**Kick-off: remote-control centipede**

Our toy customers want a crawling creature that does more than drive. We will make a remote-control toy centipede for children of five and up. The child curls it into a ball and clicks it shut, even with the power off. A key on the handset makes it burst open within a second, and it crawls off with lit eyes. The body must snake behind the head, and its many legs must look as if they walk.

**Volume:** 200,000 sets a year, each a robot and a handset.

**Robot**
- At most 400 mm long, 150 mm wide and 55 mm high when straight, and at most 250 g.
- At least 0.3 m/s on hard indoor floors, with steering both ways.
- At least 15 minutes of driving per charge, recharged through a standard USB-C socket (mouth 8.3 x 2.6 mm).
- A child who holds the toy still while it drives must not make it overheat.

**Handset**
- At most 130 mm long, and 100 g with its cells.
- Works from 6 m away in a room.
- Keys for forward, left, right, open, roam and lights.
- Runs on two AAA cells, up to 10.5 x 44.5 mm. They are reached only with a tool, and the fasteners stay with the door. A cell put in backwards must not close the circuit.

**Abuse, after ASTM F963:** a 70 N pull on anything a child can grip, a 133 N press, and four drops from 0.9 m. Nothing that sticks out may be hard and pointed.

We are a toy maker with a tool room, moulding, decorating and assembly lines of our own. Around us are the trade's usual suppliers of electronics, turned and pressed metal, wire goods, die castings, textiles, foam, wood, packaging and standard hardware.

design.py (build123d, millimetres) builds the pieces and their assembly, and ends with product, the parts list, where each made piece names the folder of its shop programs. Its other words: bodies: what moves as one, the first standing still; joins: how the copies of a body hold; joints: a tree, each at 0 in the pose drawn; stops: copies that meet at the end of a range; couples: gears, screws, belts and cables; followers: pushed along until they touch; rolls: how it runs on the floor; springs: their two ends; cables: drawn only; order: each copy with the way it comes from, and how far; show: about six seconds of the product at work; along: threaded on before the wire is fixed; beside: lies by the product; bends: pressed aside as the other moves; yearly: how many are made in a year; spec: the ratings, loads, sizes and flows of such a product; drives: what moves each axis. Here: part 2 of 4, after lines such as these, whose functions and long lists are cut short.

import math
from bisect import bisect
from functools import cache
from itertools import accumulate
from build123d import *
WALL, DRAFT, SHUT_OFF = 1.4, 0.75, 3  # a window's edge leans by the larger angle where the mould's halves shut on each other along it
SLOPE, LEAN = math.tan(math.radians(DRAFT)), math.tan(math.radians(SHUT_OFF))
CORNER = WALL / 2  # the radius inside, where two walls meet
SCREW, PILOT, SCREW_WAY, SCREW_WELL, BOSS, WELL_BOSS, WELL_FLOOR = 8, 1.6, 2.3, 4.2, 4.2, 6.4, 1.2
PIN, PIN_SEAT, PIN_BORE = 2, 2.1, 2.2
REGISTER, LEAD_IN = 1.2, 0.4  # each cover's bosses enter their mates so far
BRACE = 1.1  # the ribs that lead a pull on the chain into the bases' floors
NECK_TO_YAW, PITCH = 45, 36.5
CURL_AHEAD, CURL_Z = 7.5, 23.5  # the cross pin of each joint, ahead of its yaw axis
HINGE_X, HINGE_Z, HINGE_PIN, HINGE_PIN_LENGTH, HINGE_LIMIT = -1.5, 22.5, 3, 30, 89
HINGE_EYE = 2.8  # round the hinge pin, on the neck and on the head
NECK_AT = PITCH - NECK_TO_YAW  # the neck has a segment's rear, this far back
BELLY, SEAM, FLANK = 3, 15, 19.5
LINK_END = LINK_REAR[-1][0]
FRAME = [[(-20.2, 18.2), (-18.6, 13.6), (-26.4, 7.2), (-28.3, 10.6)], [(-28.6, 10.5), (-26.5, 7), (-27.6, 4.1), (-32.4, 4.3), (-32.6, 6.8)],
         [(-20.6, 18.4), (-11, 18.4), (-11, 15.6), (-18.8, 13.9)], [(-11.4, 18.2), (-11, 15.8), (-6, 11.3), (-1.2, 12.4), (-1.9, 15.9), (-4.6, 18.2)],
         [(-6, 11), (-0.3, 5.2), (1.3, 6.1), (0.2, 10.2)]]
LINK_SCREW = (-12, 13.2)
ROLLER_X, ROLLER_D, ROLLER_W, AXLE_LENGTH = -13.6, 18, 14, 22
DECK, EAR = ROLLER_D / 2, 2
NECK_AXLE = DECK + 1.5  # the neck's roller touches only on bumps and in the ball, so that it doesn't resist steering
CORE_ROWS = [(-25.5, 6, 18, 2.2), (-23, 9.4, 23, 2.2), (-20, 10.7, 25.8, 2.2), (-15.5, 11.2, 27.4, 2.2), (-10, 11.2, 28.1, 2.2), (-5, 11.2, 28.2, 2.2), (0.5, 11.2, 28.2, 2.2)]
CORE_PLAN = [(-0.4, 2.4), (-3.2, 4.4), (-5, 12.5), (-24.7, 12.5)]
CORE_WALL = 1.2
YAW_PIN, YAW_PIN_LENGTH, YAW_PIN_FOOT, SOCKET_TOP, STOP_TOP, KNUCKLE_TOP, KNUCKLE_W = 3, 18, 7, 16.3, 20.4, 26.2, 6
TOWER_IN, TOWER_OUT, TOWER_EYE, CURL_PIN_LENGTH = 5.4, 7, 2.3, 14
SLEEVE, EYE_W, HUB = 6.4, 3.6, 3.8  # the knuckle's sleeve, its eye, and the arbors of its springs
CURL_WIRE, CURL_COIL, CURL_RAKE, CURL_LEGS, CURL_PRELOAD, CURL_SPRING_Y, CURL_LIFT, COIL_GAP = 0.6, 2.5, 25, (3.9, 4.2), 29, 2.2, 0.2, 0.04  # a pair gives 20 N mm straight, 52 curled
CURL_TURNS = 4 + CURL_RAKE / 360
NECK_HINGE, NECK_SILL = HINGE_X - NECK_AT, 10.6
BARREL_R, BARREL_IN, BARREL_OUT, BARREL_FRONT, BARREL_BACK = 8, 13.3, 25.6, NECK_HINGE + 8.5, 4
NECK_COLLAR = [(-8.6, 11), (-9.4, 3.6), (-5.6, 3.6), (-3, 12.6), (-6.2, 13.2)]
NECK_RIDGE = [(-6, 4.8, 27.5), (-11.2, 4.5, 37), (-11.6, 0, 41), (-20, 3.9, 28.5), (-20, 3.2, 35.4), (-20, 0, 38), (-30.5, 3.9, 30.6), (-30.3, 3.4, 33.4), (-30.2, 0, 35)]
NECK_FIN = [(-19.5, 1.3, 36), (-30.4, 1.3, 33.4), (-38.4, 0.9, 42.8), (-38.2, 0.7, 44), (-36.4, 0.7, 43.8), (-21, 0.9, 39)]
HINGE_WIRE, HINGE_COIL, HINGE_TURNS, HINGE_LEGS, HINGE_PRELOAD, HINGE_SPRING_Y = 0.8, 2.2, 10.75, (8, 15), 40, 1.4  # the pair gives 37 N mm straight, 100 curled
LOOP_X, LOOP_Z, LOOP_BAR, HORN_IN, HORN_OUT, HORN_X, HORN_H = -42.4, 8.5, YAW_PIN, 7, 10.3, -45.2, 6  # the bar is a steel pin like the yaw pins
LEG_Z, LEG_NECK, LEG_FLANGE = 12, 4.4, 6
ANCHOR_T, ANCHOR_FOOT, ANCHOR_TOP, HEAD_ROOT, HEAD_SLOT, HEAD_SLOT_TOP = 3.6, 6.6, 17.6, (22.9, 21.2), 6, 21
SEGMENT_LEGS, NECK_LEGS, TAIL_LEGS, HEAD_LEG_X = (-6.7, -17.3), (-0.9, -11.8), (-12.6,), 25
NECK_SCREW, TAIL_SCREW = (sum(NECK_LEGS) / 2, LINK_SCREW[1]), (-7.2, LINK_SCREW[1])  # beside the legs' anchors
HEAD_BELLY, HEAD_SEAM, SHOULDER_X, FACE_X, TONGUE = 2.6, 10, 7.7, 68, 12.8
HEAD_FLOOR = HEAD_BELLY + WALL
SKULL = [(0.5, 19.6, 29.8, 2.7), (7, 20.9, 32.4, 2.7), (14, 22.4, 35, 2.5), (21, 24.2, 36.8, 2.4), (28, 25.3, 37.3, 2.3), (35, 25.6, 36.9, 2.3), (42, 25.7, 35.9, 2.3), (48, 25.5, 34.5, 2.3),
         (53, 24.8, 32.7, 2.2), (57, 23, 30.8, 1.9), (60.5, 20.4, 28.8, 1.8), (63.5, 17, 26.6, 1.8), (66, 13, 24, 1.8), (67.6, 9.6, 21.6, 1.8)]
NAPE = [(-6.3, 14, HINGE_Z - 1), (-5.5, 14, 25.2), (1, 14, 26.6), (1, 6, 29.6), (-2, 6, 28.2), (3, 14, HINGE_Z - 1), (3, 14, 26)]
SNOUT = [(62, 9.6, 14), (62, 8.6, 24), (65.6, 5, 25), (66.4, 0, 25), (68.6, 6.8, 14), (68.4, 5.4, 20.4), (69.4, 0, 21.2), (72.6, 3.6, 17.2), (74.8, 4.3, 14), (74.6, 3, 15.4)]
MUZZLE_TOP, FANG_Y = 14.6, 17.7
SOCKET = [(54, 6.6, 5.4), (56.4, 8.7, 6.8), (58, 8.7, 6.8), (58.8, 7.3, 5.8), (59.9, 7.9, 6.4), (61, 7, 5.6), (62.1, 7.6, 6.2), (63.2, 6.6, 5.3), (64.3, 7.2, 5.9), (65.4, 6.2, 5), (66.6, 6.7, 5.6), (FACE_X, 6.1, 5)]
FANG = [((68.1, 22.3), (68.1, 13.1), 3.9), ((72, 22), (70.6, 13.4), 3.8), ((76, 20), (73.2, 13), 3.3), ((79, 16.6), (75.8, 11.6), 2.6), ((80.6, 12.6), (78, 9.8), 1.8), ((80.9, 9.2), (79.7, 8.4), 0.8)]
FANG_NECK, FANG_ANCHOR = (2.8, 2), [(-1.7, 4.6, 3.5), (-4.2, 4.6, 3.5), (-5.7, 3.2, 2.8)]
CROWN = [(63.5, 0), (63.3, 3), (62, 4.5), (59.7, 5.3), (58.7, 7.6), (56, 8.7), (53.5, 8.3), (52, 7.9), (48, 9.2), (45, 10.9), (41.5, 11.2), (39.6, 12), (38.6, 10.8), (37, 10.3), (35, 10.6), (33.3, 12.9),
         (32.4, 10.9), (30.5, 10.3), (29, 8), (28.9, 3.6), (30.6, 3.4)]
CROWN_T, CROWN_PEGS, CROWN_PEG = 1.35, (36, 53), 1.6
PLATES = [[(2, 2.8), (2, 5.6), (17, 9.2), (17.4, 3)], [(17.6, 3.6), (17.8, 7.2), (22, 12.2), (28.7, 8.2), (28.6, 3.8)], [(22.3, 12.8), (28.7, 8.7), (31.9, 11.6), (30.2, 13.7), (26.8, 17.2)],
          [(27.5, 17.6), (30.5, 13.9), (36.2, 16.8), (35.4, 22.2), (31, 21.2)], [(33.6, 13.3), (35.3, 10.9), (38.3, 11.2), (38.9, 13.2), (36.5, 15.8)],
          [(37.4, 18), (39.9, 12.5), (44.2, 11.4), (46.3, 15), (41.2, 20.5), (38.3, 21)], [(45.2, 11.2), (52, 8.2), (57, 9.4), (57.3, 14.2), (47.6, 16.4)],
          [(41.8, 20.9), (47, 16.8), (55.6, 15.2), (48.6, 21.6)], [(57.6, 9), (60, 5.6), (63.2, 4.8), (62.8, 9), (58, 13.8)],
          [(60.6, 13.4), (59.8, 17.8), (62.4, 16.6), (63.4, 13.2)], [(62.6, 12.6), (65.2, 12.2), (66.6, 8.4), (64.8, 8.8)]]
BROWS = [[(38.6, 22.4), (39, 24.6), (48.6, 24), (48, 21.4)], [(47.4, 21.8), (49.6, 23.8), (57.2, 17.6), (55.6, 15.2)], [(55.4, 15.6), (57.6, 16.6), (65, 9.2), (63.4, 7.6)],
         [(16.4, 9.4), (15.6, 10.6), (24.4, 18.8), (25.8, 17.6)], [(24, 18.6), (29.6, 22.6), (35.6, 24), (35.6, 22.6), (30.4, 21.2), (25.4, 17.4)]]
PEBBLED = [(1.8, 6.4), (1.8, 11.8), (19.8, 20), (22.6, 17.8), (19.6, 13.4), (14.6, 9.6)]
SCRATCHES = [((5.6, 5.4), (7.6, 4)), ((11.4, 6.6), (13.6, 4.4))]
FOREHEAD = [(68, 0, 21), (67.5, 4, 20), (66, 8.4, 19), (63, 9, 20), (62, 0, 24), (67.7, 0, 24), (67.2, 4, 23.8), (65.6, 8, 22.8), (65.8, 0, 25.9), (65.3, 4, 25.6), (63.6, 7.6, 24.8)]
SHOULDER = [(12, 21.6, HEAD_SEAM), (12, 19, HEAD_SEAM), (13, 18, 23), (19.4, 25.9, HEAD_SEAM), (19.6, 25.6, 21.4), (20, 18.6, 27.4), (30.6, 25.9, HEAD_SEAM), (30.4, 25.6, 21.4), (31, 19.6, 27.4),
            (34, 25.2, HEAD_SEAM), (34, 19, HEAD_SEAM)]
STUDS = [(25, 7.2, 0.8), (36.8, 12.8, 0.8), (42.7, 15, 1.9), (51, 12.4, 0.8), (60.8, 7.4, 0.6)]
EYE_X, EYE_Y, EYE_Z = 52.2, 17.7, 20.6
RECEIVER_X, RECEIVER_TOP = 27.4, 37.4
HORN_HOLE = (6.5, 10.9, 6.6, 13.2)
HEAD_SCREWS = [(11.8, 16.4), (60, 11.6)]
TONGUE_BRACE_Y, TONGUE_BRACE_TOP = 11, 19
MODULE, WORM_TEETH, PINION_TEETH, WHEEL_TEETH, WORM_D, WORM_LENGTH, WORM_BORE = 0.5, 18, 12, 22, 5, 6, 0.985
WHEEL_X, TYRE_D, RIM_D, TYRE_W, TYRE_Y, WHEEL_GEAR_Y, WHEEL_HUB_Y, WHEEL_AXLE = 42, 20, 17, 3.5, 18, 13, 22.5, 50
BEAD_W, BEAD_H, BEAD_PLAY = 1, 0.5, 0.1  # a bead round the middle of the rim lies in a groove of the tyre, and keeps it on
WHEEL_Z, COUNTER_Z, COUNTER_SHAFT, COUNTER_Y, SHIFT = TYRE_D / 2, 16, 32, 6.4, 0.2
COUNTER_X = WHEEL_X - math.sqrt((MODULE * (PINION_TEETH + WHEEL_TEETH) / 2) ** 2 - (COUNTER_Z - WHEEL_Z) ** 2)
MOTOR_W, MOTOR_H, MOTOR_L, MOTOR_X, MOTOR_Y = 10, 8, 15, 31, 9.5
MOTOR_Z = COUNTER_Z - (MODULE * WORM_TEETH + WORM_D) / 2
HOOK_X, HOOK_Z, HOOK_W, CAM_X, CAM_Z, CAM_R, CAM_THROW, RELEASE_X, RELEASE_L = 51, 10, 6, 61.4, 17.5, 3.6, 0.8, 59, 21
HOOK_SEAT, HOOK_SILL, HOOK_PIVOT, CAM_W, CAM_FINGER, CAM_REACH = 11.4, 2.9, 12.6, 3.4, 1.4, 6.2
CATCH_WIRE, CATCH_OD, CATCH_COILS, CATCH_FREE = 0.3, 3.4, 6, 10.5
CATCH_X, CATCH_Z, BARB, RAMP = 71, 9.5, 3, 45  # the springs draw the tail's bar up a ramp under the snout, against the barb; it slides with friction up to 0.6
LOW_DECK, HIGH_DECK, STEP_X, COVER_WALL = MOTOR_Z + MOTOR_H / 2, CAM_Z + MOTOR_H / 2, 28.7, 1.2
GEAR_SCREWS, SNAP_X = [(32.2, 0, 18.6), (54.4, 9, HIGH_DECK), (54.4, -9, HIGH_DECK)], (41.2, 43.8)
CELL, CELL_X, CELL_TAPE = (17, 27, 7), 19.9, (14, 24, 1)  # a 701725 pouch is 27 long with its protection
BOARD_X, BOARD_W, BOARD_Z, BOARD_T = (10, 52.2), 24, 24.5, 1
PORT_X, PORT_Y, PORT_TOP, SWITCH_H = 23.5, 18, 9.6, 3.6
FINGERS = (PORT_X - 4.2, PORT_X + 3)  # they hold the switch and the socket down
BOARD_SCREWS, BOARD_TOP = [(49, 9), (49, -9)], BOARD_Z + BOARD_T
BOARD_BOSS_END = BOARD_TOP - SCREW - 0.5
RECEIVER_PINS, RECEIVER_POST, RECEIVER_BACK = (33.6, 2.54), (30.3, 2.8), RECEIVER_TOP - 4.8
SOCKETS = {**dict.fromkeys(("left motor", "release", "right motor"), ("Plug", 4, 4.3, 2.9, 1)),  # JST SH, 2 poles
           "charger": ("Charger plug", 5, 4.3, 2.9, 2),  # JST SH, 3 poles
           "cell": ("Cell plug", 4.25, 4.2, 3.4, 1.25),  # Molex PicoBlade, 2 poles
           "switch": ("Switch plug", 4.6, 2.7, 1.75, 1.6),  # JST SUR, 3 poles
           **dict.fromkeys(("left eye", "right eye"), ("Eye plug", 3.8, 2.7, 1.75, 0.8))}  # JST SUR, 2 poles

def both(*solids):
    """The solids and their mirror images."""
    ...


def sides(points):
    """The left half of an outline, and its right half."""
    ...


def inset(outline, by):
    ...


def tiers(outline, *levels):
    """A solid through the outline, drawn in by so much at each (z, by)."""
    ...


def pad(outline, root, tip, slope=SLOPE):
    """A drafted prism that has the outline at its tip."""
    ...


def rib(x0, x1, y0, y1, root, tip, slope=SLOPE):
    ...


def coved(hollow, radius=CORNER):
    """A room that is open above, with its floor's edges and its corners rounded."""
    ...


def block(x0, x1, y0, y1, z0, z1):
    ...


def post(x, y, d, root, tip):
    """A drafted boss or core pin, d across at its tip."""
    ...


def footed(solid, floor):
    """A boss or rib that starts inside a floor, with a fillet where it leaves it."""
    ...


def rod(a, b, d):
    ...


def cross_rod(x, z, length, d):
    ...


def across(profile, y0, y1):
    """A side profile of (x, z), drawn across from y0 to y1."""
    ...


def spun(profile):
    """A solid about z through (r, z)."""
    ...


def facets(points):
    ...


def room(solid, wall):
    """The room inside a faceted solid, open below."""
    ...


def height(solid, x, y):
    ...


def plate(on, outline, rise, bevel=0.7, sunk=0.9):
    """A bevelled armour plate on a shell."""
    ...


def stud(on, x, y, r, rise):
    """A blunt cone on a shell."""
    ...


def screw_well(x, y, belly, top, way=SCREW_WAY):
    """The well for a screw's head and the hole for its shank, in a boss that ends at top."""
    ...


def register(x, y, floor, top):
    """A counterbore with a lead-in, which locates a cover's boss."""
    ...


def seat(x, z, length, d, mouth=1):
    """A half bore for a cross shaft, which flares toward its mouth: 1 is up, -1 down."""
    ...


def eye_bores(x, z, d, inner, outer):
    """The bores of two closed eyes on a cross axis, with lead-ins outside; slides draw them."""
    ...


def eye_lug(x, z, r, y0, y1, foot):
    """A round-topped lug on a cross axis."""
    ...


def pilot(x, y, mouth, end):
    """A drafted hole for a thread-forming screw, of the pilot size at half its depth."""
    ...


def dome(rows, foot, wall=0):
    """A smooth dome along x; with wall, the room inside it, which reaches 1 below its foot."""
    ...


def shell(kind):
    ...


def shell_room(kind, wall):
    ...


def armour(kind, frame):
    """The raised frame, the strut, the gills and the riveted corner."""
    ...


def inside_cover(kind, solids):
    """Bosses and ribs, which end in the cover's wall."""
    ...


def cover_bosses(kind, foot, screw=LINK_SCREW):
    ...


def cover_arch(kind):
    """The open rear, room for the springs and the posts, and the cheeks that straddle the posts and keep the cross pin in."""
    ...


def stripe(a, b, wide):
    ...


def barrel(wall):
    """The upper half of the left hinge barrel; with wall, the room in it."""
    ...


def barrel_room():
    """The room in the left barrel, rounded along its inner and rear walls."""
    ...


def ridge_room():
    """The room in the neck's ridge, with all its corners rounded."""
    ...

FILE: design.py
def make_neck_cover():
    on, ridge = shell("neck"), facets(sides(NECK_RIDGE))
    with BuildPart() as part:
        add([on, *armour("neck", [*FRAME[:3], [(-11.4, 18.2), (-11, 15.8), (-6.4, 12.4), (-2.4, 13.6), (-2, 18)], NECK_COLLAR]), *both(barrel(0))])
        add(both(facets([(x, y, z) for z, xs, ys in ((SEAM, (-1 - (HINGE_Z - SEAM) * LEAN, 0.9), (BARREL_IN, FLANK)), (HINGE_Z, (-1, 1), (BARREL_IN, FLANK + 0.1))) for x in xs for y in ys])))
        grooves = [block(NECK_HINGE + x - 0.4, NECK_HINGE + x + 0.4, 20.6, 26, HINGE_Z + math.sqrt((BARREL_R - 0.9) ** 2 - x * x), 32) for x in (-4.8, -3.2, -1.6, 0)]
        dimple = Solid.make_loft([Wire([Edge.make_ellipse(1.7 + more, 0.6 + more, Plane((NECK_HINGE + 3.2, 21.2, z), (0, 1, 0), (0, 0, 1)))]) for z, more in ((HINGE_Z + 6.5, 0), (32, 0.3))])
        add([*both(*grooves, dimple), across([(-2, SEAM - 1), (-2, 21), (3, 21), (3, SEAM - 1)], -BARREL_IN, BARREL_IN)], mode=Mode.SUBTRACT)
        add([facets(sides(NECK_FIN)), ridge])
        add([shell_room("neck", WALL), *both(barrel_room()), ridge_room()], mode=Mode.SUBTRACT)
        # cheeks that keep the hinge pin in, caps on the roller's axle, and a skirt on each front leg's root
        caps = [rib(NECK_HINGE - 1.2, NECK_HINGE + 1.2, HINGE_PIN_LENGTH / 2 - 0.6, HINGE_PIN_LENGTH / 2 + 1.4, 32, HINGE_Z - 1.2), rib(0, BARREL_BACK - 0.3, FLANK - WALL, FLANK - 0.2, 32, SEAM)]
        limit = barrel(WALL / 2).fuse(block(-2, 20, 0, 30, 0, HINGE_Z))
        add(both(*((cap & limit).solid() for cap in caps)))
        add(inside_cover("neck", both(rib(ROLLER_X - 2.2, ROLLER_X + 2.2, 9.6, 12.2, 30, NECK_AXLE))))
        cover_bosses("neck", DECK, NECK_SCREW)
        add([*both(eye_lug(NECK_HINGE, HINGE_Z, HINGE_EYE + 0.15, BARREL_IN - 1, HINGE_PIN_LENGTH / 2 + 0.2, HINGE_Z - 2), rib(NECK_LEGS[0] - 2, NECK_LEGS[0] + 2.2, BARREL_IN - 0.5, FLANK - WALL - 0.1, SEAM - 1, ANCHOR_TOP + 0.2)),
             seat(ROLLER_X, NECK_AXLE, AXLE_LENGTH + 0.3, PIN_SEAT, -1)], mode=Mode.SUBTRACT)
        cover_arch("neck")
    return part.part


def core_room(wall):
    plan = tiers(sides(CORE_PLAN), (DECK - 2, wall), (30, wall + 23 * SLOPE))
    return dome(CORE_ROWS, DECK, wall) & plan.fuse(rib(-8, 5, -3.4, 3.4, DECK - 2, 30, LEAN), block(-9, 5, -14, 14, DECK - 2, 15.6))


def hood(screw):
    """The green hood over the roller. Its ears cap the axle, and its nose keeps the knuckle on its yaw pin."""
    x, y = screw
    with BuildPart() as part:
        add(dome(CORE_ROWS, DECK))
        add(tiers(sides(CORE_PLAN), (DECK - 1, 0), (30, 22 * SLOPE)), mode=Mode.INTERSECT)
        with BuildSketch(Plane.XY.offset(DECK)):
            Polygon((ROLLER_X - 2.6, 9), (x + BOSS / 2, 9), (x + BOSS / 2, y - 0.4), (ROLLER_X - 2, y - 0.4), (ROLLER_X - 2.6, y - 1), align=None)
            with Locations(screw):
                Circle(BOSS / 2)
                Circle(SCREW_WAY / 2, mode=Mode.SUBTRACT)
            mirror(about=Plane.XZ)
        extrude(amount=EAR)
        add([core_room(CORE_WALL), seat(ROLLER_X, DECK, AXLE_LENGTH + 0.3, PIN_SEAT, -1)], mode=Mode.SUBTRACT)
        add(rib(-2.8, -0.9, -1.6, 1.6, KNUCKLE_TOP + 1.2, KNUCKLE_TOP + 0.2))
    return part.part


def make_core(): return hood(LINK_SCREW)
def make_tail_core(): return hood(TAIL_SCREW)


def knuckle_bore():
    r, floor = YAW_PIN / 2 + 0.1, SOCKET_TOP + 0.2
    return spun([(r + LEAD_IN, floor - 1), (r + LEAD_IN, floor), (r, floor + LEAD_IN), (r, YAW_PIN_FOOT + YAW_PIN_LENGTH + 0.2)])


def make_knuckle():
    """Between two links: its sleeve turns on the rear one's yaw pin, its eye on the front one's cross pin."""
    half, floor, heel = KNUCKLE_W / 2, SOCKET_TOP + 0.2, PITCH + LINK_END
    with BuildPart() as part:
        with BuildSketch(Plane.XY.offset(floor)):
            Circle(SLEEVE / 2)
            Rectangle(heel + 0.2, KNUCKLE_W, align=(Align.MIN, Align.CENTER))
        extrude(amount=KNUCKLE_TOP - floor)
        # the heel stops it when straight; under more load the rear base's nose meets the front one
        face = heel + (floor - SEAM) * SLOPE
        add(across([(face, floor - 1), (face, floor + 1), (heel - 0.1, STOP_TOP), (heel - 0.1, 30), (heel + 1, 30), (heel + 1, floor - 1)], -5, 5), mode=Mode.SUBTRACT)
        rake = math.radians(CURL_RAKE)
        shelf = lambda x: (x, CURL_Z + CURL_LIFT - (CURL_COIL + CURL_WIRE / 2) / math.cos(rake) + (CURL_AHEAD - x) * math.tan(rake))
        add(both(across([shelf(2.2), shelf(heel), (heel, KNUCKLE_TOP - 1), (2.2, KNUCKLE_TOP - 1)], EYE_W / 2, half + 1)), mode=Mode.SUBTRACT)  # the springs' legs bear on its floor
        with BuildSketch(Plane.XZ):  # the eye, with a hub for a spring on each side
            with Locations((CURL_AHEAD, CURL_Z)):
                Circle(KNUCKLE_TOP - CURL_Z)
                Rectangle(CURL_AHEAD - heel + 0.5, 2 * (KNUCKLE_TOP - CURL_Z), align=(Align.MAX, Align.CENTER))
        extrude(amount=EYE_W / 2, both=True)
        add(both(Solid.make_cone(HUB / 2 + 0.06, HUB / 2, TOWER_IN - 0.2 - EYE_W / 2, Plane((CURL_AHEAD, EYE_W / 2, CURL_Z), z_dir=(0, 1, 0)))))
        add([*eye_bores(CURL_AHEAD, CURL_Z, PIN_BORE, 1, TOWER_IN - 0.2), knuckle_bore()], mode=Mode.SUBTRACT)
        crest = spun([(SLEEVE / 2 + 0.2, KNUCKLE_TOP - 1.2), (SLEEVE / 2 - 1, KNUCKLE_TOP)])
        add(block(-SLEEVE, 1.2, -SLEEVE, SLEEVE, KNUCKLE_TOP - 1.2, KNUCKLE_TOP).cut(crest), mode=Mode.SUBTRACT)  # room under the core's nose
    return part.part


def make_roller():
    r, half = ROLLER_D / 2, ROLLER_W / 2
    with BuildPart() as part:
        with BuildSketch(Plane.XZ):
            Polygon((r, 0), (r - 0.1, half / 2), (r - 0.6, half), (r - 2, half), (r - 2.15, 0.8), (2.5, 0.8), (2.35, half + 0.6), (PIN_BORE / 2 + 0.3, half + 0.6), (PIN_BORE / 2 + 0.08, half + 0.3),
                    (PIN_BORE / 2, 0), align=None)
            fillet(vertices().group_by(Axis.Y)[1], 0.9)  # both sides of the web
        revolve(axis=Axis.Z)
        mirror(about=Plane.XY)
    return part.part


def torsion_spring(wire, radius, turns, legs, hand=1):
    """A close coil about z, with two straight legs."""
    with BuildPart() as part:
        with BuildLine() as path:
            coil = Helix(wire + COIL_GAP, (wire + COIL_GAP) * turns, radius, lefthand=hand < 0)
            first, last = (Vector((coil % t).X, (coil % t).Y).normalized() for t in (0, 1))
            Line(coil @ 0 - first * legs[0], coil @ 0)
            Line(coil @ 1, coil @ 1 + last * legs[1])
        with BuildSketch(Plane(coil @ 0 - first * legs[0], z_dir=first)):
            Circle(wire / 2)
        sweep(path=path.wire(), is_frenet=True)
    return part.part


def make_left_curl_spring():
    return torsion_spring(CURL_WIRE, CURL_COIL, CURL_TURNS, CURL_LEGS, -1)


def make_right_curl_spring():
    return torsion_spring(CURL_WIRE, CURL_COIL, CURL_TURNS, CURL_LEGS, 1)


def make_left_neck_spring():
    return torsion_spring(HINGE_WIRE, HINGE_COIL, HINGE_TURNS, HINGE_LEGS, 1)


def make_right_neck_spring():
    return torsion_spring(HINGE_WIRE, HINGE_COIL, HINGE_TURNS, HINGE_LEGS, -1)


# Head

@cache
def skull(wall=0):
    return dome(SKULL[:-1] if wall > 1 else SKULL, HEAD_SEAM, wall)


def head_plan(wall):
    """The head as seen from above: broad, with a narrow tongue between the neck's barrels."""
    outline = sides([(80, 32), (SHOULDER_X, 32), (SHOULDER_X, TONGUE), (-9, TONGUE)])
    return tiers(outline, (HEAD_SEAM - 2, wall - 2 * SLOPE), (45, wall + 35 * SLOPE))


def fang_socket():
    """The left ribbed socket, both halves."""
    return Solid.make_loft([Wire([Edge.make_ellipse(wide, high, Plane((x, FANG_Y, HEAD_SEAM), (0, 1, 0), (1, 0, 0)))]) for x, wide, high in SOCKET], ruled=True)


def oval_rod(x0, x1, y, wide, high):
    return Solid.extrude(Face(Wire([Edge.make_ellipse(wide, high, Plane((x0, y, HEAD_SEAM), (0, 1, 0), (1, 0, 0)))])), (x1 - x0, 0, 0))


def mouth_room():
    """The room behind the face, and the fangs' seats."""
    return [*both(oval_rod(52, FACE_X - 1.6, FANG_Y, 4.9, 3.7), oval_rod(FACE_X - 2, FACE_X + 1, FANG_Y, *FANG_NECK))]


def axle_pads(tip, lean):
    """The pads over the axle's ends."""
    return both(tiers([(37.6, 24.3), (51.4, 24.3), (49, 27), (40, 27)], (HEAD_SEAM, 0), (tip - lean, 0.1), (tip, 0.9)))


def eye_pin():
    """The bore for the left eye, which a slide draws forward."""
    return rod((EYE_X + 0.9, EYE_Y, EYE_Z), (90, EYE_Y, EYE_Z), 3.1)

@cache
def sculpted_skull():
    """The outside of the head's cover."""
    on = skull()
    pebbled = plate(on, PEBBLED, 0.5, 0.5)
    plates = [plate(on, outline, 1.3, 0.8) for outline in PLATES]
    with BuildPart() as part:
        add([on, facets(sides(NAPE)), facets(sides(SNOUT)), tiers([(52, -FANG_Y), (FACE_X, -FANG_Y), (FACE_X, FANG_Y), (52, FANG_Y)], (HEAD_SEAM, 0.1), (MUZZLE_TOP, 0.2))])
        add(both((fang_socket() & block(50, 70, 0, 30, HEAD_SEAM, 30)).solid()))
        add([*axle_pads(15, 1.2), *both(facets(SHOULDER)), facets(sides(FOREHEAD))])
        add(both(*plates, pebbled))
        add(both(*(plate(on, outline, 1.5, 0.4) for outline in BROWS)))
        add([plate(facets(sides(SNOUT)), sides([(x + 1.3, half), (x, half + 0.3)]), 0.7, 0.35, 0.6) for x, half in ((67.2, 4.6), (69.8, 3.8))])
        add([plate(on, sides([(24.2, 3.3), (17, 2.2), (2, 2.2)]), 0.8, 0.5), *both(*(plate(plates[0], stripe(a, b, 0.9), 0.35, 0.25, 0.3) for a, b in SCRATCHES))])
        bumps = [(3.4 + 1.9 * i + 0.9 * (j % 2), 6 + 1.6 * j) for i in range(11) for j in range(9)]
        field = Face(Wire.make_polygon(inset(PEBBLED, 1.1)))
        add(both(*(stud(pebbled, x, y, 0.6, 0.45) for x, y in bumps if field.is_inside((x, y, 0)))))
        studs = [stud(next(p for p in plates if p.is_inside((x, y, height(on, x, y)))), x, y, r, 0.3 + r / 3) for x, y, r in STUDS]
        add(both(*studs))
        add(both(*(Solid.make_cone(0.3, 0.55, 0.5, Plane((x, y, height(big, x, y) - 0.4))) for big, (x, y, r) in zip(studs, STUDS) if r > 1)), mode=Mode.SUBTRACT)
        add(head_plan(0), mode=Mode.INTERSECT)
    return part.part


def head_room(wall):
    """The room in the cover, as several solids."""
    nape = room(facets(sides(NAPE)), wall).fuse(block(0, 5, -14, 14, HINGE_Z - 1, 25.2))
    snout = room(facets(sides(SNOUT)), wall).fuse(block(60, FACE_X - 1.6, -6, 6, HEAD_SEAM - 1, 15)).cut(*both(pad([(FACE_X - 1.8, 4.3), (80, 4.3), (80, 12), (FACE_X - 1.8, 12)], 26, HEAD_SEAM - 2)))
    plan = head_plan(wall)
    return [(skull(wall) & plan & block(2, 66, -30, 30, 0, 50)).solid(), (nape & plan).solid(), snout, rib(52, FACE_X - wall - 0.3, -FANG_Y, FANG_Y, HEAD_SEAM - 1, MUZZLE_TOP - wall)]


def ramp(x):
    """The height at x of the ramp that throws the tail's bar out."""
    return CATCH_Z + (LOOP_BAR / 2 + 0.1) / math.cos(math.radians(RAMP)) + (x - CATCH_X) * math.tan(math.radians(RAMP))


def ramp_room():
    return across([(FACE_X + 0.2, ramp(FACE_X + 0.2)), (78, ramp(78)), (78, HEAD_SEAM - 1), (FACE_X + 0.2, HEAD_SEAM - 1)], -8, 8)


def tongue_lug(grow=0.0):
    """The left closed eye on the head's tongue; with grow, the room for it in the cover"""
    return eye_lug(HINGE_X, HINGE_Z, HINGE_EYE + grow, TONGUE - WALL - 0.2 - grow, TONGUE - 0.1 + 2 * grow, HINGE_Z - 1)


def tongue_bores():
    return eye_bores(HINGE_X, HINGE_Z, HINGE_PIN + 0.2, TONGUE - WALL - 0.2, TONGUE - 0.1)


def tongue_way():
    """The opening in the back of the cover, in which the base's tongue stands."""
    return rib(-10, SHOULDER_X + WALL + 1, -TONGUE - 0.1, TONGUE + 0.1, HEAD_SEAM - 1, HINGE_Z, LEAN)


def leg_slot():
    """The left leg's slot in the cover, open to the inside."""
    return rib(HEAD_LEG_X - HEAD_SLOT / 2, HEAD_LEG_X + HEAD_SLOT / 2, HEAD_ROOT[1] - 0.5, 28, HEAD_SEAM - 1, HEAD_SLOT_TOP, LEAN)


def axle_rib(gap, root):
    """The cover's or the base's rib at the left end of the wheels' axle, gap away from the hub"""
    return rib(WHEEL_X - WALL / 2, WHEEL_X + WALL / 2, WHEEL_HUB_Y + gap, WHEEL_AXLE / 2, root, WHEEL_Z)


def horn_holes(root, tip):
    """The cover's or the base's half of the two holes in the face."""
    y0, y1, *_ = HORN_HOLE
    return both(rib(FACE_X - 4, FACE_X + 1, y0 + 0.1, y1 - 0.1, root, tip, LEAN))


def make_head_cover():
    with BuildPart() as part:
        add(sculpted_skull())
        for hollow in head_room(WALL):
            add(hollow, mode=Mode.SUBTRACT)
        add([*mouth_room(), tongue_way()], mode=Mode.SUBTRACT)
        lip, back = SNOUT[0][2], FACE_X - 0.6
        add(both(facets([*((x, y, HEAD_SEAM) for x, y in ((back, 4.5), (back, 6.2), (69.4, 4.4), (69.4, 5.9))),
                         *((x, y, z) for z in (lip, lip + 0.3) for x, y in ((back, 4.4), (back, 6.3), (73.6, 3.5), (73.6, 4.7)))])))  # the ramp's cheeks, beside the hook
        add(ramp_room(), mode=Mode.SUBTRACT)
        # bosses, the eyes' holders, seats for the legs' roots and the axle's ends, posts that take the push on switch and socket, and a keeper before the cam
        (bx, by), _ = HEAD_SCREWS
        inside = [*(post(x, y, BOSS, 36, HEAD_SEAM) for x, y in HEAD_SCREWS), rib(SHOULDER_X + 1, bx, by - 1.4, by + 1.4, 36, HEAD_SEAM + REGISTER + 0.2),
                  rib(EYE_X + 1, EYE_X + 3, EYE_Y - 2.8, EYE_Y + 4, 36, EYE_Z - 2.7), rib(HEAD_LEG_X - 5, HEAD_LEG_X + 5, 23.1, 26, 26, HEAD_SEAM), axle_rib(0.35, 26),
                  *(rib(x - 0.1, x + 1.2, PORT_Y - 0.4, PORT_Y + 2.4, 36, LOW_DECK + COVER_WALL + 0.1) for x in FINGERS)]
        add(both(*(piece for solid in inside for piece in (solid & skull(WALL / 2)).solids())))
        add(rib(CAM_X + CAM_W / 2 + 0.5, CAM_X + CAM_W / 2 + 1.7, -1.5, 1.5, 28, CAM_Z + 1.2) & skull(WALL / 2))
        add([*both(*(pilot(x, y, HEAD_SEAM, HEAD_SEAM + 8) for x, y in HEAD_SCREWS), eye_pin(), leg_slot(),
                   rib(HEAD_LEG_X - 4.5, HEAD_LEG_X + 4.5, HEAD_ROOT[1] - 0.2, HEAD_ROOT[0] + 0.05, HEAD_SEAM - 1, 16.1)),
             *horn_holes(HEAD_SEAM - 1, HORN_HOLE[3]), rib(FACE_X - 4, FACE_X + 1, -4.3, 4.3, HEAD_SEAM - 1, SNOUT[0][2]),
             rib(RECEIVER_X - 2.9, RECEIVER_X + 2.9, -3, 3, 42, 33), *(rod((x, 0, 29), (x, 0, 42), CROWN_PEG + 0.1) for x in CROWN_PEGS),
             *both(tongue_lug(0.15)), seat(WHEEL_X, WHEEL_Z, WHEEL_AXLE + 0.3, PIN_SEAT, -1)], mode=Mode.SUBTRACT)
    return part.part


def raised_skull(by):
    return skull().moved(Location((0, 0, by)))


def make_crown():
    """The wrinkled brain, which lies between the armour plates on two pegs."""
    on = raised_skull(CROWN_T + 0.05)
    with BuildPart() as part:
        with BuildSketch(Plane.XY.offset(20)):
            Polygon(*inset(sides(CROWN), 0.1), align=None)
        extrude(amount=25, dir=(0, 0, 1))
        add(on, mode=Mode.INTERSECT)
        wrinkles = [[(x - 0.6, 5), (x + 0.6, 5), (x + 0.6 + lean, y), (x - 0.6 + lean, y)] for x, y, lean in
                    ((32, 8.6, -1.2), (34.4, 9.9, -1), (36.8, 9.6, -0.6), (39.2, 10.2, 0), (41.6, 10.4, 0.4), (44, 10, 0.6), (46.4, 8.8, 0.8), (48.8, 7.9, 0.8), (51.2, 7.2, 0.8), (53.6, 7.7, 1), (56, 7.4, 1))]
        add(both(*(plate(on, outline, 0.45, 0.35, 0.3) for outline in wrinkles)))
        add([plate(on, sides([(62.4, 0), (59.6, 3.6), (53, 3.6), (50, 0)]), 0.55, 0.6, 0.4), plate(on, sides([(36.6, 4), (31.6, 3)]), 0.4, 0.5, 0.4),
             plate(on, [(43 + 4.4 * math.cos(k * math.pi / 6), 4 * math.sin(k * math.pi / 6)) for k in range(12)], 0.5, 0.6, 0.4)])
        add([plate(on, sides([(59.6, 0), (58.2, 1.7), (54.4, 1.7), (53, 0)]), 1.05, 0.35, 0.2), plate(on, [(43 + 2.6 * math.cos(k * math.pi / 6), 2.3 * math.sin(k * math.pi / 6)) for k in range(12)], 0.8, 0.4, 0.2)])
        add(raised_skull(0.05), mode=Mode.SUBTRACT)
        add([rod((x, 0, height(on, x, 0) - 3.8), (x, 0, height(on, x, 0) - 0.6), CROWN_PEG) for x in CROWN_PEGS])
    return part.part


def make_fang():
    """The left fang; turned over, it is the right one."""
    sections = []
    for outer, inner, high in FANG:
        middle, out = (Vector(outer) + Vector(inner)) / 2, (Vector(outer) - Vector(inner)) / 2
        flutes = [(k * math.pi / 8 + math.pi / 2, 1 - 0.09 * (k % 2)) for k in range(16)]
        points = [middle + out * (r * math.cos(t)) + Vector(0, 0, HEAD_SEAM + high * r * math.sin(t)) for t, r in flutes]
        sections.append(Wire([Edge.make_spline(points, periodic=True, parameters=list(range(17)))]))
    with BuildPart() as part:
        add(Solid.make_loft(sections))
        anchor = [Wire([Edge.make_ellipse(wide, high, Plane((FACE_X + x, FANG_Y, HEAD_SEAM), (0, 1, 0), (1, 0, 0)))]) for x, wide, high in FANG_ANCHOR]
        add([oval_rod(FACE_X - 2, FACE_X + 1, FANG_Y, *FANG_NECK), Solid.make_loft(anchor, ruled=True)])  # a neck, and a thick anchor behind the face
    return part.part


def head_tub(wall):
    """The outside of the head's base; with wall, the room in it."""
    rows = [row for row in SKULL if SHOULDER_X < row[0] < 55]
    levels = ((HEAD_SEAM, wall), (HEAD_FLOOR, wall + 0.15)) if wall else ((HEAD_SEAM, 0), (HEAD_FLOOR, 0.15), (HEAD_BELLY, 1))
    wires = []
    for z, less in levels:
        flank = [(SHOULDER_X + less, 21 - less, z), *((x, half - less, z) for x, half, *_ in rows), (FACE_X - 0.1 - less, 21.6 - less, z)]
        other = [(x, -y, z) for x, y, z in reversed(flank)]
        wires.append(Wire([Edge.make_spline(flank), Edge.make_line(flank[-1], other[0]), Edge.make_spline(other), Edge.make_line(other[-1], flank[0])]))
    return Solid.make_loft(wires, ruled=True)


TONGUE_END, TONGUE_FLOOR = -7, 13.4
PILLAR = [(SHOULDER_X, TONGUE + 0.6, HEAD_SEAM), (SHOULDER_X - 0.15, TONGUE - 0.1, HINGE_Z)]  # the rear edge of the wall that carries the tongue
MOTOR_FRONT, MOTOR_BACK = MOTOR_X + 0.1, MOTOR_X - MOTOR_L - 0.1


def tongue():
    """The outside of the hinge's tongue. Its end, which the springs' slots cut through, leans"""
    end = TONGUE_END + (HINGE_Z - TONGUE_FLOOR) * LEAN
    return facets(sides([(SHOULDER_X + 0.5, TONGUE - 0.1, HINGE_Z), (TONGUE_END, TONGUE - 0.1, HINGE_Z), (SHOULDER_X + 0.5, TONGUE - 0.25, TONGUE_FLOOR), (end, TONGUE - 0.25, TONGUE_FLOOR)]))


def tongue_brace(root):
    """The left gusset, which carries the tongue's side down to the floor and the motor's cradle"""
    wall, cradle = SHOULDER_X + WALL, MOTOR_BACK - 1
    slope = across([(wall, TONGUE_BRACE_TOP), (cradle, MOTOR_Z - 1), (cradle + 1, MOTOR_Z - 1), (cradle + 1, TONGUE_BRACE_TOP)], 0, TONGUE)
    return rib(wall - 0.3, cradle + 0.3, TONGUE_BRACE_Y, TONGUE_BRACE_Y + BRACE, root, TONGUE_BRACE_TOP).cut(slope)


def hook_slot():
    return rib(FACE_X - 4, FACE_X + 1, -HOOK_W / 2 - 0.3, HOOK_W / 2 + 0.3, HEAD_SEAM + 1, HOOK_SILL, LEAN)


def tongue_slots():
    return both(rib(-8, HINGE_X + 3.6, 7.2, TONGUE - WALL - 0.25, HINGE_Z + 1, TONGUE_FLOOR - 1))


def make_head_base():
    root, ledge = HEAD_FLOOR - 0.5, HINGE_Z - HINGE_COIL - HINGE_WIRE / 2
    pillar = facets(sides([(x + more, y, z) for x, y, z in PILLAR for more in (0, WALL)]))
    shoulder = tiers([p[:2] for p in SHOULDER if p[2] == HEAD_SEAM and p[1] > 19] + [(23, 20)], (HEAD_SEAM, 0), (6.2, 0.1), (5, 0.7))
    with BuildPart() as part:
        add([head_tub(0), *axle_pads(6, -1.2), *both(shoulder, (fang_socket() & block(50, 70, 0, 30, 0, HEAD_SEAM)).solid()), rib(56, FACE_X - 0.6, -4.4, 4.4, HEAD_FLOOR, HEAD_BELLY - 0.8)])
        add(coved(head_tub(WALL)), mode=Mode.SUBTRACT)
        add(both(rib(FACE_X - 1.6, FACE_X - 1, FANG_Y - 5, FANG_Y + 3, root, HEAD_SEAM)))
        add([*mouth_room(), *horn_holes(HEAD_SEAM + 1, HORN_HOLE[2]), hook_slot()], mode=Mode.SUBTRACT)
        # the tongue, with slots for the springs and eyes for the pin, and the stops against the neck
        add([tongue(), pillar])
        fillet(part.edges().filter_by(Axis.Y).sort_by_distance((SHOULDER_X, 0, TONGUE_FLOOR))[0], CORNER)
        add([coved(rib(TONGUE_END + WALL + 0.4, 12, WALL - TONGUE + 0.2, TONGUE - WALL - 0.2, HINGE_Z + 1, TONGUE_FLOOR + WALL)), *tongue_slots()], mode=Mode.SUBTRACT)
        add(both(tongue_lug(), tongue_brace(root)))
        add(tongue_bores(), mode=Mode.SUBTRACT)
        stop = NECK_AT + BARREL_FRONT - 0.1 - (SEAM - HEAD_SEAM) * SLOPE
        add(rib(HINGE_X + 6, HINGE_X + 7.3, -3.4, 3.4, TONGUE_FLOOR + 1, ledge))
        add(both(tiers([(stop, 14.5), (SHOULDER_X + 1, 14.5), (SHOULDER_X + 1, 18), (stop, 18)], (HEAD_SEAM, 0), (HEAD_FLOOR, 0.1))))
        # cradles for the motors, seats for the shafts, posts and wells for the screws, pockets for switch, socket and the legs' feet
        collar, fork_top = HEAD_SEAM + REGISTER, HOOK_Z + 2.8
        add([*both(*(rib(x, x + 1.2, MOTOR_Y - 5.2, MOTOR_Y + 5.2, root, MOTOR_Z - MOTOR_H / 2) for x in (19, 26)),
                   *(rib(x, x + 1, MOTOR_Y - 4, MOTOR_Y + 4, root, MOTOR_Z - 1) for x in (MOTOR_BACK - 1, MOTOR_FRONT)),
                   rib(19, 27.2, MOTOR_Y - 6.4, MOTOR_Y - 5.15, root, MOTOR_Z + 1), rib(COUNTER_X - 2.2, COUNTER_X + 1.8, 4.6, 6.1, root, COUNTER_Z),
                   rib(WHEEL_X - 2.1, WHEEL_X + 2.2, WHEEL_GEAR_Y - 1.6, WHEEL_GEAR_Y - 0.2, root, WHEEL_Z), axle_rib(0.2, root), rib(HOOK_X - 2.3, HOOK_X + 2.3, HOOK_W / 2 + 0.3, HOOK_PIVOT / 2 - 0.2, root, HOOK_Z),
                   rib(HOOK_X - 2.6, HOOK_X + 2.6, HOOK_W / 2 + 0.3, MOTOR_W / 2 - 0.2, root, fork_top), rib(RELEASE_X + 0.3, CAM_X + 1, 4.7, 6.2, root, CAM_Z - CAM_FINGER / 2),
                   rib(RELEASE_X - 2.6, RELEASE_X - 1.4, HOOK_W / 2 + 0.4, 5, root, CAM_Z - MOTOR_H / 2), *(footed(post(x, y, WELL_BOSS, root, collar), HEAD_FLOOR) for x, y in HEAD_SCREWS),
                   pad(stripe(GEAR_SCREWS[1][:2], HEAD_SCREWS[1], 1.6), root, HEAD_SEAM), footed(rib(PORT_X - 5.8, PORT_X + 5.8, PORT_Y - 3.3, PORT_Y + 3, root, PORT_TOP), HEAD_FLOOR),
                   *(rib(x - 0.6, x + 0.6, PORT_Y + 2.5, 23.6, root, PORT_TOP) for x in (HEAD_LEG_X - LEG_FLANGE / 2 - 0.75, HEAD_LEG_X + LEG_FLANGE / 2 + 0.7))),
             rib(45.6, 46.8, -5, 5, root, CAM_Z - MOTOR_H / 2), rib(39, 40.2, -3, 3, root, CAM_Z - MOTOR_H / 2),
             *(footed(post(x, y, BOSS, root, z), HEAD_FLOOR) for x, y, z in GEAR_SCREWS), post(CAM_X, 0, 2.4, root, HEAD_FLOOR + 2)])
        slot = [(HOOK_X + k * x, z) for k in (1, -1) for x, z in ((1.3, HOOK_Z), (1.35, fork_top - 0.6), (1.8, fork_top + 0.1))[::k]]
        add([*both(*(hole for x, y in HEAD_SCREWS for hole in (*screw_well(x, y, HEAD_BELLY, HEAD_SEAM), register(x, y, HEAD_SEAM, collar))),
                   rib(SHOULDER_X, SHOULDER_X + WALL + 0.25, TONGUE + 0.9, 22, collar + 1, HEAD_SEAM), rod((MOTOR_BACK - 1.3, MOTOR_Y, MOTOR_Z), (MOTOR_FRONT + 2, MOTOR_Y, MOTOR_Z), 4.1),
                   rib(WHEEL_X - 8.6, WHEEL_X + 8.6, TYRE_Y - 0.5, TYRE_Y + TYRE_W + 0.7, HEAD_FLOOR + 0.5, HEAD_BELLY - 1),
                   across([(RELEASE_X, CAM_Z - 1.8), (RELEASE_X + 0.9, CAM_Z - 0.4), (RELEASE_X, CAM_Z - 0.4)], 4, 7)),
             *(hole for x, y, z in GEAR_SCREWS for hole in (pilot(x, y, z, z - SCREW + 0.5), post(x, y, 2, HEAD_BELLY - 1, z - SCREW - 1))),
             seat(WHEEL_X, WHEEL_Z, WHEEL_AXLE + 0.3, PIN), seat(COUNTER_X, COUNTER_Z, 14, PIN), cross_rod(HOOK_X, HOOK_Z, HOOK_PIVOT + 0.2, 2.6), across(slot, -5.1, 5.1),
             rib(PORT_X - 4.55, PORT_X + 4.55, -PORT_Y - 1.7, -PORT_Y + 1.7, PORT_TOP + 1, HEAD_BELLY - 1),
             rib(PORT_X - 4.4, PORT_X + 4.4, PORT_Y - 1.95, PORT_Y + 1.95, PORT_TOP + 1, HEAD_FLOOR), block(PORT_X - 2, PORT_X + 2, PORT_Y - 1, PORT_Y + 1, HEAD_BELLY - 1, HEAD_FLOOR + 1)], mode=Mode.SUBTRACT)
        add(both(block(WHEEL_X - 3, WHEEL_X + 3, WHEEL_GEAR_Y, TYRE_Y, HEAD_FLOOR - 0.4, HEAD_FLOOR + 0.1)), mode=Mode.SUBTRACT)
    return part.part


# Drive and catch

def gear_face(teeth, shift=0.0, backlash=0.08):
    """Involute teeth of 20 degrees, one of them on +x."""
    pitch, angle = MODULE * teeth / 2, math.radians(20)
    base, root, tip = pitch * math.cos(angle), pitch - MODULE * (1.25 - shift), pitch + MODULE * (1 + shift)
    involute = lambda a: math.tan(a) - a
    half = (MODULE * (math.pi / 2 + 2 * shift * math.tan(angle)) - backlash) / (2 * pitch) + involute(angle)
    edges = []
    for k in range(teeth):
        def flank(r, side, tooth=k):
            a = 2 * math.pi * tooth / teeth + side * (half - involute(math.acos(min(base / r, 1))))
            return r * math.cos(a), r * math.sin(a)

        edges += [Edge.make_three_point_arc(flank(root, -1), flank(pitch, -1), flank(tip, -1)), Edge.make_line(flank(tip, -1), flank(tip, 1)),
                  Edge.make_three_point_arc(flank(tip, 1), flank(pitch, 1), flank(root, 1)), Edge.make_line(flank(root, 1), flank(root, -1, k + 1))]
    return Face(Wire(edges))


def make_worm():
    """One start, right-handed; pressed on the motor's shaft of 1 mm until flush with its end."""
    lead, r = math.pi * MODULE, WORM_D / 2
    gap = lambda at: lead / 4 + 0.025 + (at - r) * math.tan(math.radians(20))
    with BuildPart() as groove:
        with BuildLine() as path:
            Helix(lead, lead, r)
        with BuildSketch(Plane.XZ):
            Polygon(*[(at, side * gap(at)) for at, side in ((r - 1.25 * MODULE, -1), (r + 0.6, -1), (r + 0.6, 1), (r - 1.25 * MODULE, 1))], align=None)
        sweep(path=path.wire(), is_frenet=True)
    with BuildPart() as part:
        Cylinder(r + MODULE, WORM_LENGTH, rotation=(0, 0, 40), align=(Align.CENTER, Align.CENTER, Align.MIN))
        for k in range(-1, 5):
            add(groove.part.moved(Location((0, 0, k * lead))), mode=Mode.SUBTRACT)
        Cylinder(WORM_BORE / 2, 3 * WORM_LENGTH, mode=Mode.SUBTRACT)
    return part.part


def make_counter_gear():
    """The worm wheel and the pinion, in one."""
    face = MOTOR_Y - 1.5 - COUNTER_Y
    with BuildPart() as part:
        Cylinder(2.1, face, align=(Align.CENTER, Align.CENTER, Align.MIN))
        extrude(gear_face(WORM_TEETH).moved(Location((0, 0, face))), 3, (0, 0, 1))
        extrude(gear_face(PINION_TEETH, SHIFT).moved(Location((0, 0, face + 3))), COUNTER_SHAFT / 2 - COUNTER_Y - face - 3, (0, 0, 1))
        Cylinder(PIN_BORE / 2, 30, mode=Mode.SUBTRACT)
    return part.part


def make_wheel():
    """A beaded rim for the tyre, with its gear in one."""
    rim, hub, r = TYRE_Y - WHEEL_GEAR_Y, WHEEL_HUB_Y - WHEEL_GEAR_Y, RIM_D / 2
    with BuildPart() as part:
        with BuildSketch(Plane.XZ):
            Polygon((0, rim - 0.3), (r, rim - 0.3), (r, rim + TYRE_W - 0.7), (r - 0.3, rim + TYRE_W), (r - 1.2, rim + TYRE_W), (r - 1.3, rim + 1),
                    (2.3, rim + 1), (2.15, hub), (0, hub), align=None)
            with Locations((r, rim + TYRE_W / 2)):
                Rectangle(2 * BEAD_H, BEAD_W)
        revolve(axis=Axis.Z)
        extrude(gear_face(WHEEL_TEETH, -SHIFT), rim - 0.3, (0, 0, 1))
        add(spun([(3.6, 0), (3.55, rim - 0.6)]).cut(spun([(2.2, 0), (2.25, rim)])), mode=Mode.SUBTRACT)
        Cylinder(PIN_BORE / 2, 30, mode=Mode.SUBTRACT)
    return part.part


def make_tyre():
    r, bore, wide = TYRE_D / 2, RIM_D / 2 - 0.22, TYRE_W
    with BuildPart() as part:
        with BuildSketch(Plane.XZ):
            Polygon((bore, 0), (r, 0), (r, wide - 0.6), (r - 0.6, wide), (bore, wide), align=None)
            with Locations((bore, wide / 2)):
                Rectangle(2 * (BEAD_H + BEAD_PLAY), BEAD_W + BEAD_PLAY, mode=Mode.SUBTRACT)
        revolve(axis=Axis.Z)
        with BuildSketch():
            with PolarLocations(r + 0.15, 20, start_angle=9):
                RegularPolygon(0.55, 4)
        extrude(amount=wide, mode=Mode.SUBTRACT)
    return part.part


def make_hook():
    """A rocker. The spring lifts its barb behind the tail's bar, and the cam presses it down. The bar pulls below the pivot, so no pull opens it."""
    nose, under, barb = CAM_Z + CAM_THROW - CAM_R, CATCH_Z - LOOP_BAR / 2 - 0.2, CATCH_X + LOOP_BAR / 2 + 0.2
    with BuildPart() as part:
        with BuildSketch(Plane.XZ):
            Polygon((HOOK_X, HOOK_Z - 2), (CAM_X - 3, HOOK_SEAT - 0.6), (CAM_X - 2.4, HOOK_SEAT), (CAM_X + 2.4, HOOK_SEAT), (CAM_X + 3.2, under - 0.8), (FACE_X, under - 1.4), (FACE_X + 1.6, under - 2),
                    (barb + 1.5, under - 2), (barb + 2.3, under - 1.2), (barb + 2.3, under + 0.6), (barb + 0.6, under + BARB), (barb, under + BARB), (barb, under), (CATCH_X - 1.8, under),
                    (CAM_X + 4.4, 13.1), (CAM_X - 3, 13.1), (HOOK_X, HOOK_Z + 2), align=None)
            with Locations((HOOK_X, HOOK_Z)):
                Circle(2.2)
            with Locations((CAM_X, nose - 1.5)):
                Circle(1.5)
        extrude(amount=HOOK_W / 2, both=True)
        with BuildSketch(Plane.YZ.offset(barb - 1)):  # the nose's rounded corners
            with Locations((0, under + (BARB - 2) / 2)):
                Rectangle(HOOK_W + 2, BARB + 4)
                RectangleRounded(HOOK_W, BARB + 2, 0.9, mode=Mode.SUBTRACT)
        extrude(amount=4, mode=Mode.SUBTRACT)
        add([cross_rod(HOOK_X, HOOK_Z, HOOK_PIVOT, 2.4), rod((CAM_X, 0, HOOK_SEAT - 1.2), (CAM_X, 0, HOOK_SEAT), 2.2)])
    return part.part


def d_shaft(length, play=0.0):
    """The gear motor's shaft of 2 mm with its flat."""
    return rod((0, 0, 0), (0, 0, length), 2 + play).cut(block(-2, -0.6 - play / 2, -2, 2, 0.4, length + 1))


def make_cam():
    """An eccentric, with a finger that meets a post at each end of its half turn."""
    with BuildPart() as part:
        with BuildSketch():
            with Locations((-CAM_THROW, 0)):
                Circle(CAM_R)
        extrude(amount=CAM_W)
        with BuildSketch():
            Rectangle(CAM_FINGER, CAM_REACH, align=(Align.CENTER, Align.MIN))
        extrude(amount=2)
        add(d_shaft(CAM_W + 2, -0.04).moved(Location((0, 0, -1))), mode=Mode.SUBTRACT)
    return part.part


def coil_spring(outer, wire, length):
    with BuildPart() as part:
        with BuildSketch():
            Circle(outer / 2)
            Circle(outer / 2 - wire, mode=Mode.SUBTRACT)
        extrude(amount=length)
    return part.part


def make_catch_spring(): return coil_spring(CATCH_OD, CATCH_WIRE, HOOK_SEAT - HEAD_FLOOR)


def snap_windows():
    """The steel that forms the barbs under the release motor comes down through these."""
    top, under = HIGH_DECK + 2, CAM_Z - MOTOR_H / 2
    return both((rib(*SNAP_X, 3.9, 8, top, under, LEAN) & rib(0, FACE_X, 0, MOTOR_W / 2 + 0.1, top, under)).solid())

def make_gear_cover():
    """Shuts in the motors, holds the gears' shafts without play, and carries the release motor, the cell and the board. It is screwed down from above."""
    back, fence, low, high, under = CELL_X - CELL[0] / 2 - 0.3, CELL[1] / 2 + 0.3, LOW_DECK + COVER_WALL, HIGH_DECK + COVER_WALL, CAM_Z - MOTOR_H / 2
    tape, notch = CELL_X - CELL_TAPE[0] / 2, TONGUE_BRACE_Y - 0.4  # the rear corners leave room for the base's gussets
    outline = sides([(STEP_X + 0.5, fence + 1.1), (15, fence + 1.1), (15, fence), (tape, fence), (tape, notch), (back - 1.5, notch)])
    (px, py), side = RECEIVER_POST, MOTOR_W / 2 + 0.1
    with BuildPart() as part:
        with BuildSketch(Plane.XY.offset(LOW_DECK)):
            Polygon(*outline, align=None)
            with Locations(*[(x + 0.6, 0) for x in FINGERS]):
                Rectangle(2.2, 2 * PORT_Y + 2.6)
        extrude(amount=COVER_WALL)
        with BuildSketch(Plane.XY.offset(low)):
            Polygon(*outline, align=None)
            Polygon(*sides([(STEP_X + 0.5, fence), (back, fence)]), align=None, mode=Mode.SUBTRACT)
        extrude(amount=CELL_TAPE[2] + 0.7)
        with BuildSketch(Plane.XY.offset(HIGH_DECK)):
            Polygon(*sides([(RELEASE_X - 0.5, 6.9), (54.4, 11.6), (45, 11.6), (44.6, 13), (39, 13), (37.3, 17.5), (32.7, 17.5), (STEP_X + 0.6, fence + 1.1)]), align=None)
        extrude(amount=COVER_WALL)
        add(facets(sides([(STEP_X + x + lean, fence + 1.1 - lean, z) for x in (0, COVER_WALL) for lean, z in ((0, LOW_DECK), (0.15, high))])))
        add([*both(rib(COUNTER_X - 2.2, COUNTER_X + 1.8, 4.6, 6.1, HIGH_DECK, COUNTER_Z), rib(COUNTER_X - 3, COUNTER_X + 1, COUNTER_SHAFT / 2 + 0.25, COUNTER_SHAFT / 2 + 1.3, HIGH_DECK, COUNTER_Z - 2),
                   rib(WHEEL_X - 2.1, WHEEL_X + 2.2, WHEEL_GEAR_Y - 1.6, WHEEL_GEAR_Y - 0.35, HIGH_DECK, WHEEL_Z), rib(HOOK_X - 2.3, HOOK_X + 2.3, MOTOR_W / 2 + 0.25, 6.4, HIGH_DECK, HOOK_Z)),
             *(post(x, y, WELL_BOSS - 0.2, HIGH_DECK, z - REGISTER).fuse(rod((x, y, HIGH_DECK), (x, y, high), WELL_BOSS - 0.2)) for x, y, z in GEAR_SCREWS),
             *(rib(x, x + 1.2, k * PORT_Y - 1.1, k * PORT_Y + 1.1, LOW_DECK, z) for x in FINGERS for k, z in ((1, HEAD_FLOOR + SWITCH_H), (-1, PORT_TOP + 1)))])
        # two snap arms and an end stop hold the release motor, so that it comes down with the cover onto the sprung hook
        with BuildSketch(Plane.YZ.offset(SNAP_X[0] - 1)):
            Polygon((side + 0.1, HIGH_DECK), (side, under), (side - 0.75, under), (side - 0.75, under - 0.3), (side + 0.3, under - 1.5), (side + 1.1, under - 1.5), (side + 1.3, HIGH_DECK), align=None)
        arm = extrude(amount=SNAP_X[1] - SNAP_X[0] + 2, mode=Mode.PRIVATE)
        add(both((arm & rib(SNAP_X[0] + 1.5 * LEAN, SNAP_X[1] - 1.5 * LEAN, 0, 8, HIGH_DECK, under - 1.5, LEAN)).solid()))
        add(rib(RELEASE_X - RELEASE_L - 1.4, RELEASE_X - RELEASE_L - 0.15, -2.5, 2.5, HIGH_DECK, HIGH_DECK - 3))
        # bosses and rests for the board, and two posts that carry the receiver
        bx, by = BOARD_SCREWS[0]
        add([*both(rod((bx, by, HIGH_DECK), (bx, by, BOARD_Z), BOSS), post(bx, by, BOSS - 0.1, HIGH_DECK, BOARD_BOSS_END), rib(bx - 0.2, bx + 1.3, by - 3, by - 1.2, HIGH_DECK, BOARD_BOSS_END + 0.5)),
             *both(rib(back - 1.35, back - 0.15, 7, notch - 0.2, low, BOARD_Z), rib(STEP_X + 0.3, STEP_X + 1.5, 7, 11, high, BOARD_Z), post(px, py, 2, high, RECEIVER_BACK + 1.6))])
        add([seat(COUNTER_X, COUNTER_Z, 20, PIN, -1), seat(WHEEL_X, WHEEL_Z, 30, PIN, -1), seat(HOOK_X, HOOK_Z, 14, 2.6, -1), *snap_windows(), rib(px - 2, px + 2, -2.6, 2.6, RECEIVER_BACK + 2, RECEIVER_BACK),
             *(hole for x, y, z in GEAR_SCREWS for hole in (register(x, y, 0, REGISTER).mirror(Plane.XY).moved(Location((0, 0, z))), rod((x, y, z), (x, y, high), SCREW_WAY), post(x, y, SCREW_WELL, high + 0.1, z + WELL_FLOOR))),
             *(post(x, y, PILOT - 0.08, BOARD_Z, BOARD_BOSS_END) for x, y in BOARD_SCREWS)], mode=Mode.SUBTRACT)
    return part.part


def make_main_board():
    with BuildPart() as part:
        with BuildSketch():
            with Locations((sum(BOARD_X) / 2, 0)):
                Rectangle(BOARD_X[1] - BOARD_X[0], BOARD_W)
            with Locations(*BOARD_SCREWS):
                Circle(1.1, mode=Mode.SUBTRACT)
            with Locations(*sides([RECEIVER_POST])):
                Circle(1.25, mode=Mode.SUBTRACT)
            with Locations(*[(RECEIVER_PINS[0], k * RECEIVER_PINS[1]) for k in (-1, 0, 1)]):
                Circle(0.4, mode=Mode.SUBTRACT)
        extrude(amount=BOARD_T)
    return part.part


# Bought parts

def can(length):
    """A flat motor's can, behind its face at z = 0."""
    with BuildPart() as part:
        with BuildSketch():
            Circle(MOTOR_W / 2)
            Rectangle(MOTOR_H, MOTOR_W, mode=Mode.INTERSECT)
        extrude(amount=-length)
    return part.part


def make_drive_motor():
    with BuildPart() as part:
        add([can(MOTOR_L), rod((0, 0, -MOTOR_L - 0.8), (0, 0, 0.8), 4)])
        add(rod((0, 0, -MOTOR_L + 1), (0, 0, 1), 1.06), mode=Mode.SUBTRACT)
    return part.part


def make_motor_shaft():
    with BuildPart() as part:
        add(rod((0, 0, -MOTOR_L + 1.05), (0, 0, 8), 1))
    return part.part


def make_release_motor():
    with BuildPart() as part:
        Box(MOTOR_H, MOTOR_W, RELEASE_L, align=(Align.CENTER, Align.CENTER, Align.MAX))
        chamfer(part.edges().filter_by(Axis.Z), 0.2)
        add(rod((0, 0, -6), (0, 0, 1), 2.06), mode=Mode.SUBTRACT)
    return part.part


def make_release_shaft():
    with BuildPart() as part:
        add([d_shaft(4.2), rod((0, 0, -5.95), (0, 0, 0), 2)])
    return part.part


def make_cell():
    with BuildPart() as part:
        Box(*CELL, align=(Align.CENTER, Align.CENTER, Align.MIN))
        fillet(part.edges().filter_by(Axis.Y), 1.5)
    return part.part


def make_foam_pad():
    """Sticks the cell down, and keeps the motors' warmth from it."""
    with BuildPart() as part:
        Box(*CELL_TAPE, align=(Align.CENTER, Align.CENTER, Align.MIN))
    return part.part


def make_receiver():
    """TSOP38238, 6.95 x 5 x 4.8, on its back. Its leads leave its end, are bent down through the board, and are cropped 1 below it."""
    back, end, (x, step) = RECEIVER_BACK - BOARD_Z, RECEIVER_X + 4.2, RECEIVER_PINS
    with BuildPart() as part:
        add([block(end - 6.95, end, -2.5, 2.5, back, back + 2.8), rod((RECEIVER_X - 2.4, 0, back + 2.8), (RECEIVER_X + 2.4, 0, back + 2.8), 4)])
        with BuildSketch(Plane.XZ):
            Polygon((end - 0.1, back + 1.45), (x + 0.25, back + 1.45), (x + 0.25, -1), (x - 0.25, -1), (x - 0.25, back + 0.95), (end - 0.1, back + 0.95), align=None)
            fillet(vertices().group_by(Axis.Y)[-1].sort_by(Axis.X)[-1], 0.8)
        wire = extrude(amount=0.25, both=True)
        add(both(wire.moved(Location((0, step, 0))).solid()))
    return part.part


def connector(name):
    """A socket at the board's edge; the leads leave toward +y."""
    _, wide, deep, high, _ = SOCKETS[name]
    half = wide / 2
    with BuildPart() as part:
        add([block(-half, half, -0.7 - deep, -0.7, 0, high), block(0.5 - half, half - 0.5, -0.7, 1.6, 0.3, high - 0.3), block(-half - 0.4, half + 0.4, 0.8, 1.6, 0.3, high - 0.3)])
    return part.part


def make_plug(): return connector("release")
def make_charger_plug(): return connector("charger")
def make_cell_plug(): return connector("cell")
def make_switch_plug(): return connector("switch")
def make_eye_plug(): return connector("left eye")


def make_charging_socket():
    """USB-C receptacle: mouth 8.34 x 2.56, 6.2 deep."""
    with BuildPart() as part:
        with BuildSketch():
            SlotOverall(8.94, 3.16)
        extrude(amount=PORT_TOP - HEAD_BELLY)
        with BuildSketch():
            SlotOverall(8.34, 2.56)
            Rectangle(6.7, 0.7, mode=Mode.SUBTRACT)
        extrude(amount=6.2, mode=Mode.SUBTRACT)
        add(block(-5.6, 5.6, -2.6, 2.6, PORT_TOP - HEAD_BELLY, PORT_TOP - HEAD_BELLY + 1))
    return part.part


def make_switch():
    with BuildPart() as part:
        add([block(-4.3, 4.3, -1.85, 1.85, 0, SWITCH_H), *(block(x - 0.25, x + 0.25, -0.2, 0.2, SWITCH_H, SWITCH_H + 2.4) for x in (-2, 0, 2))])
        add([block(-3, 3, -1.3, 1.3, 0.4, 2), block(-1.9, 1.9, -0.85, 0.85, -1, 1)], mode=Mode.SUBTRACT)
    return part.part


def make_switch_slider():
    with BuildPart() as part:
        add([block(-2, 2, -1.25, 1.25, 0.45, 1.95), block(-0.75, 0.75, -0.75, 0.75, -2.4, 0.5)])
    return part.part


def lamp(d, length):
    with BuildPart() as part:
        add([rod((0, 0, 0), (0, 0, 1), d + 0.8), rod((0, 0, 1), (0, 0, length - d / 2), d), block(-0.25, 0.25, -1.5, 1.5, -4, 0)])
        with Locations((0, 0, length - d / 2)):
            Sphere(d / 2)
    return part.part


def make_eye(): return lamp(3, 5.2)
def make_infrared_lamp(): return lamp(5, 8.6)
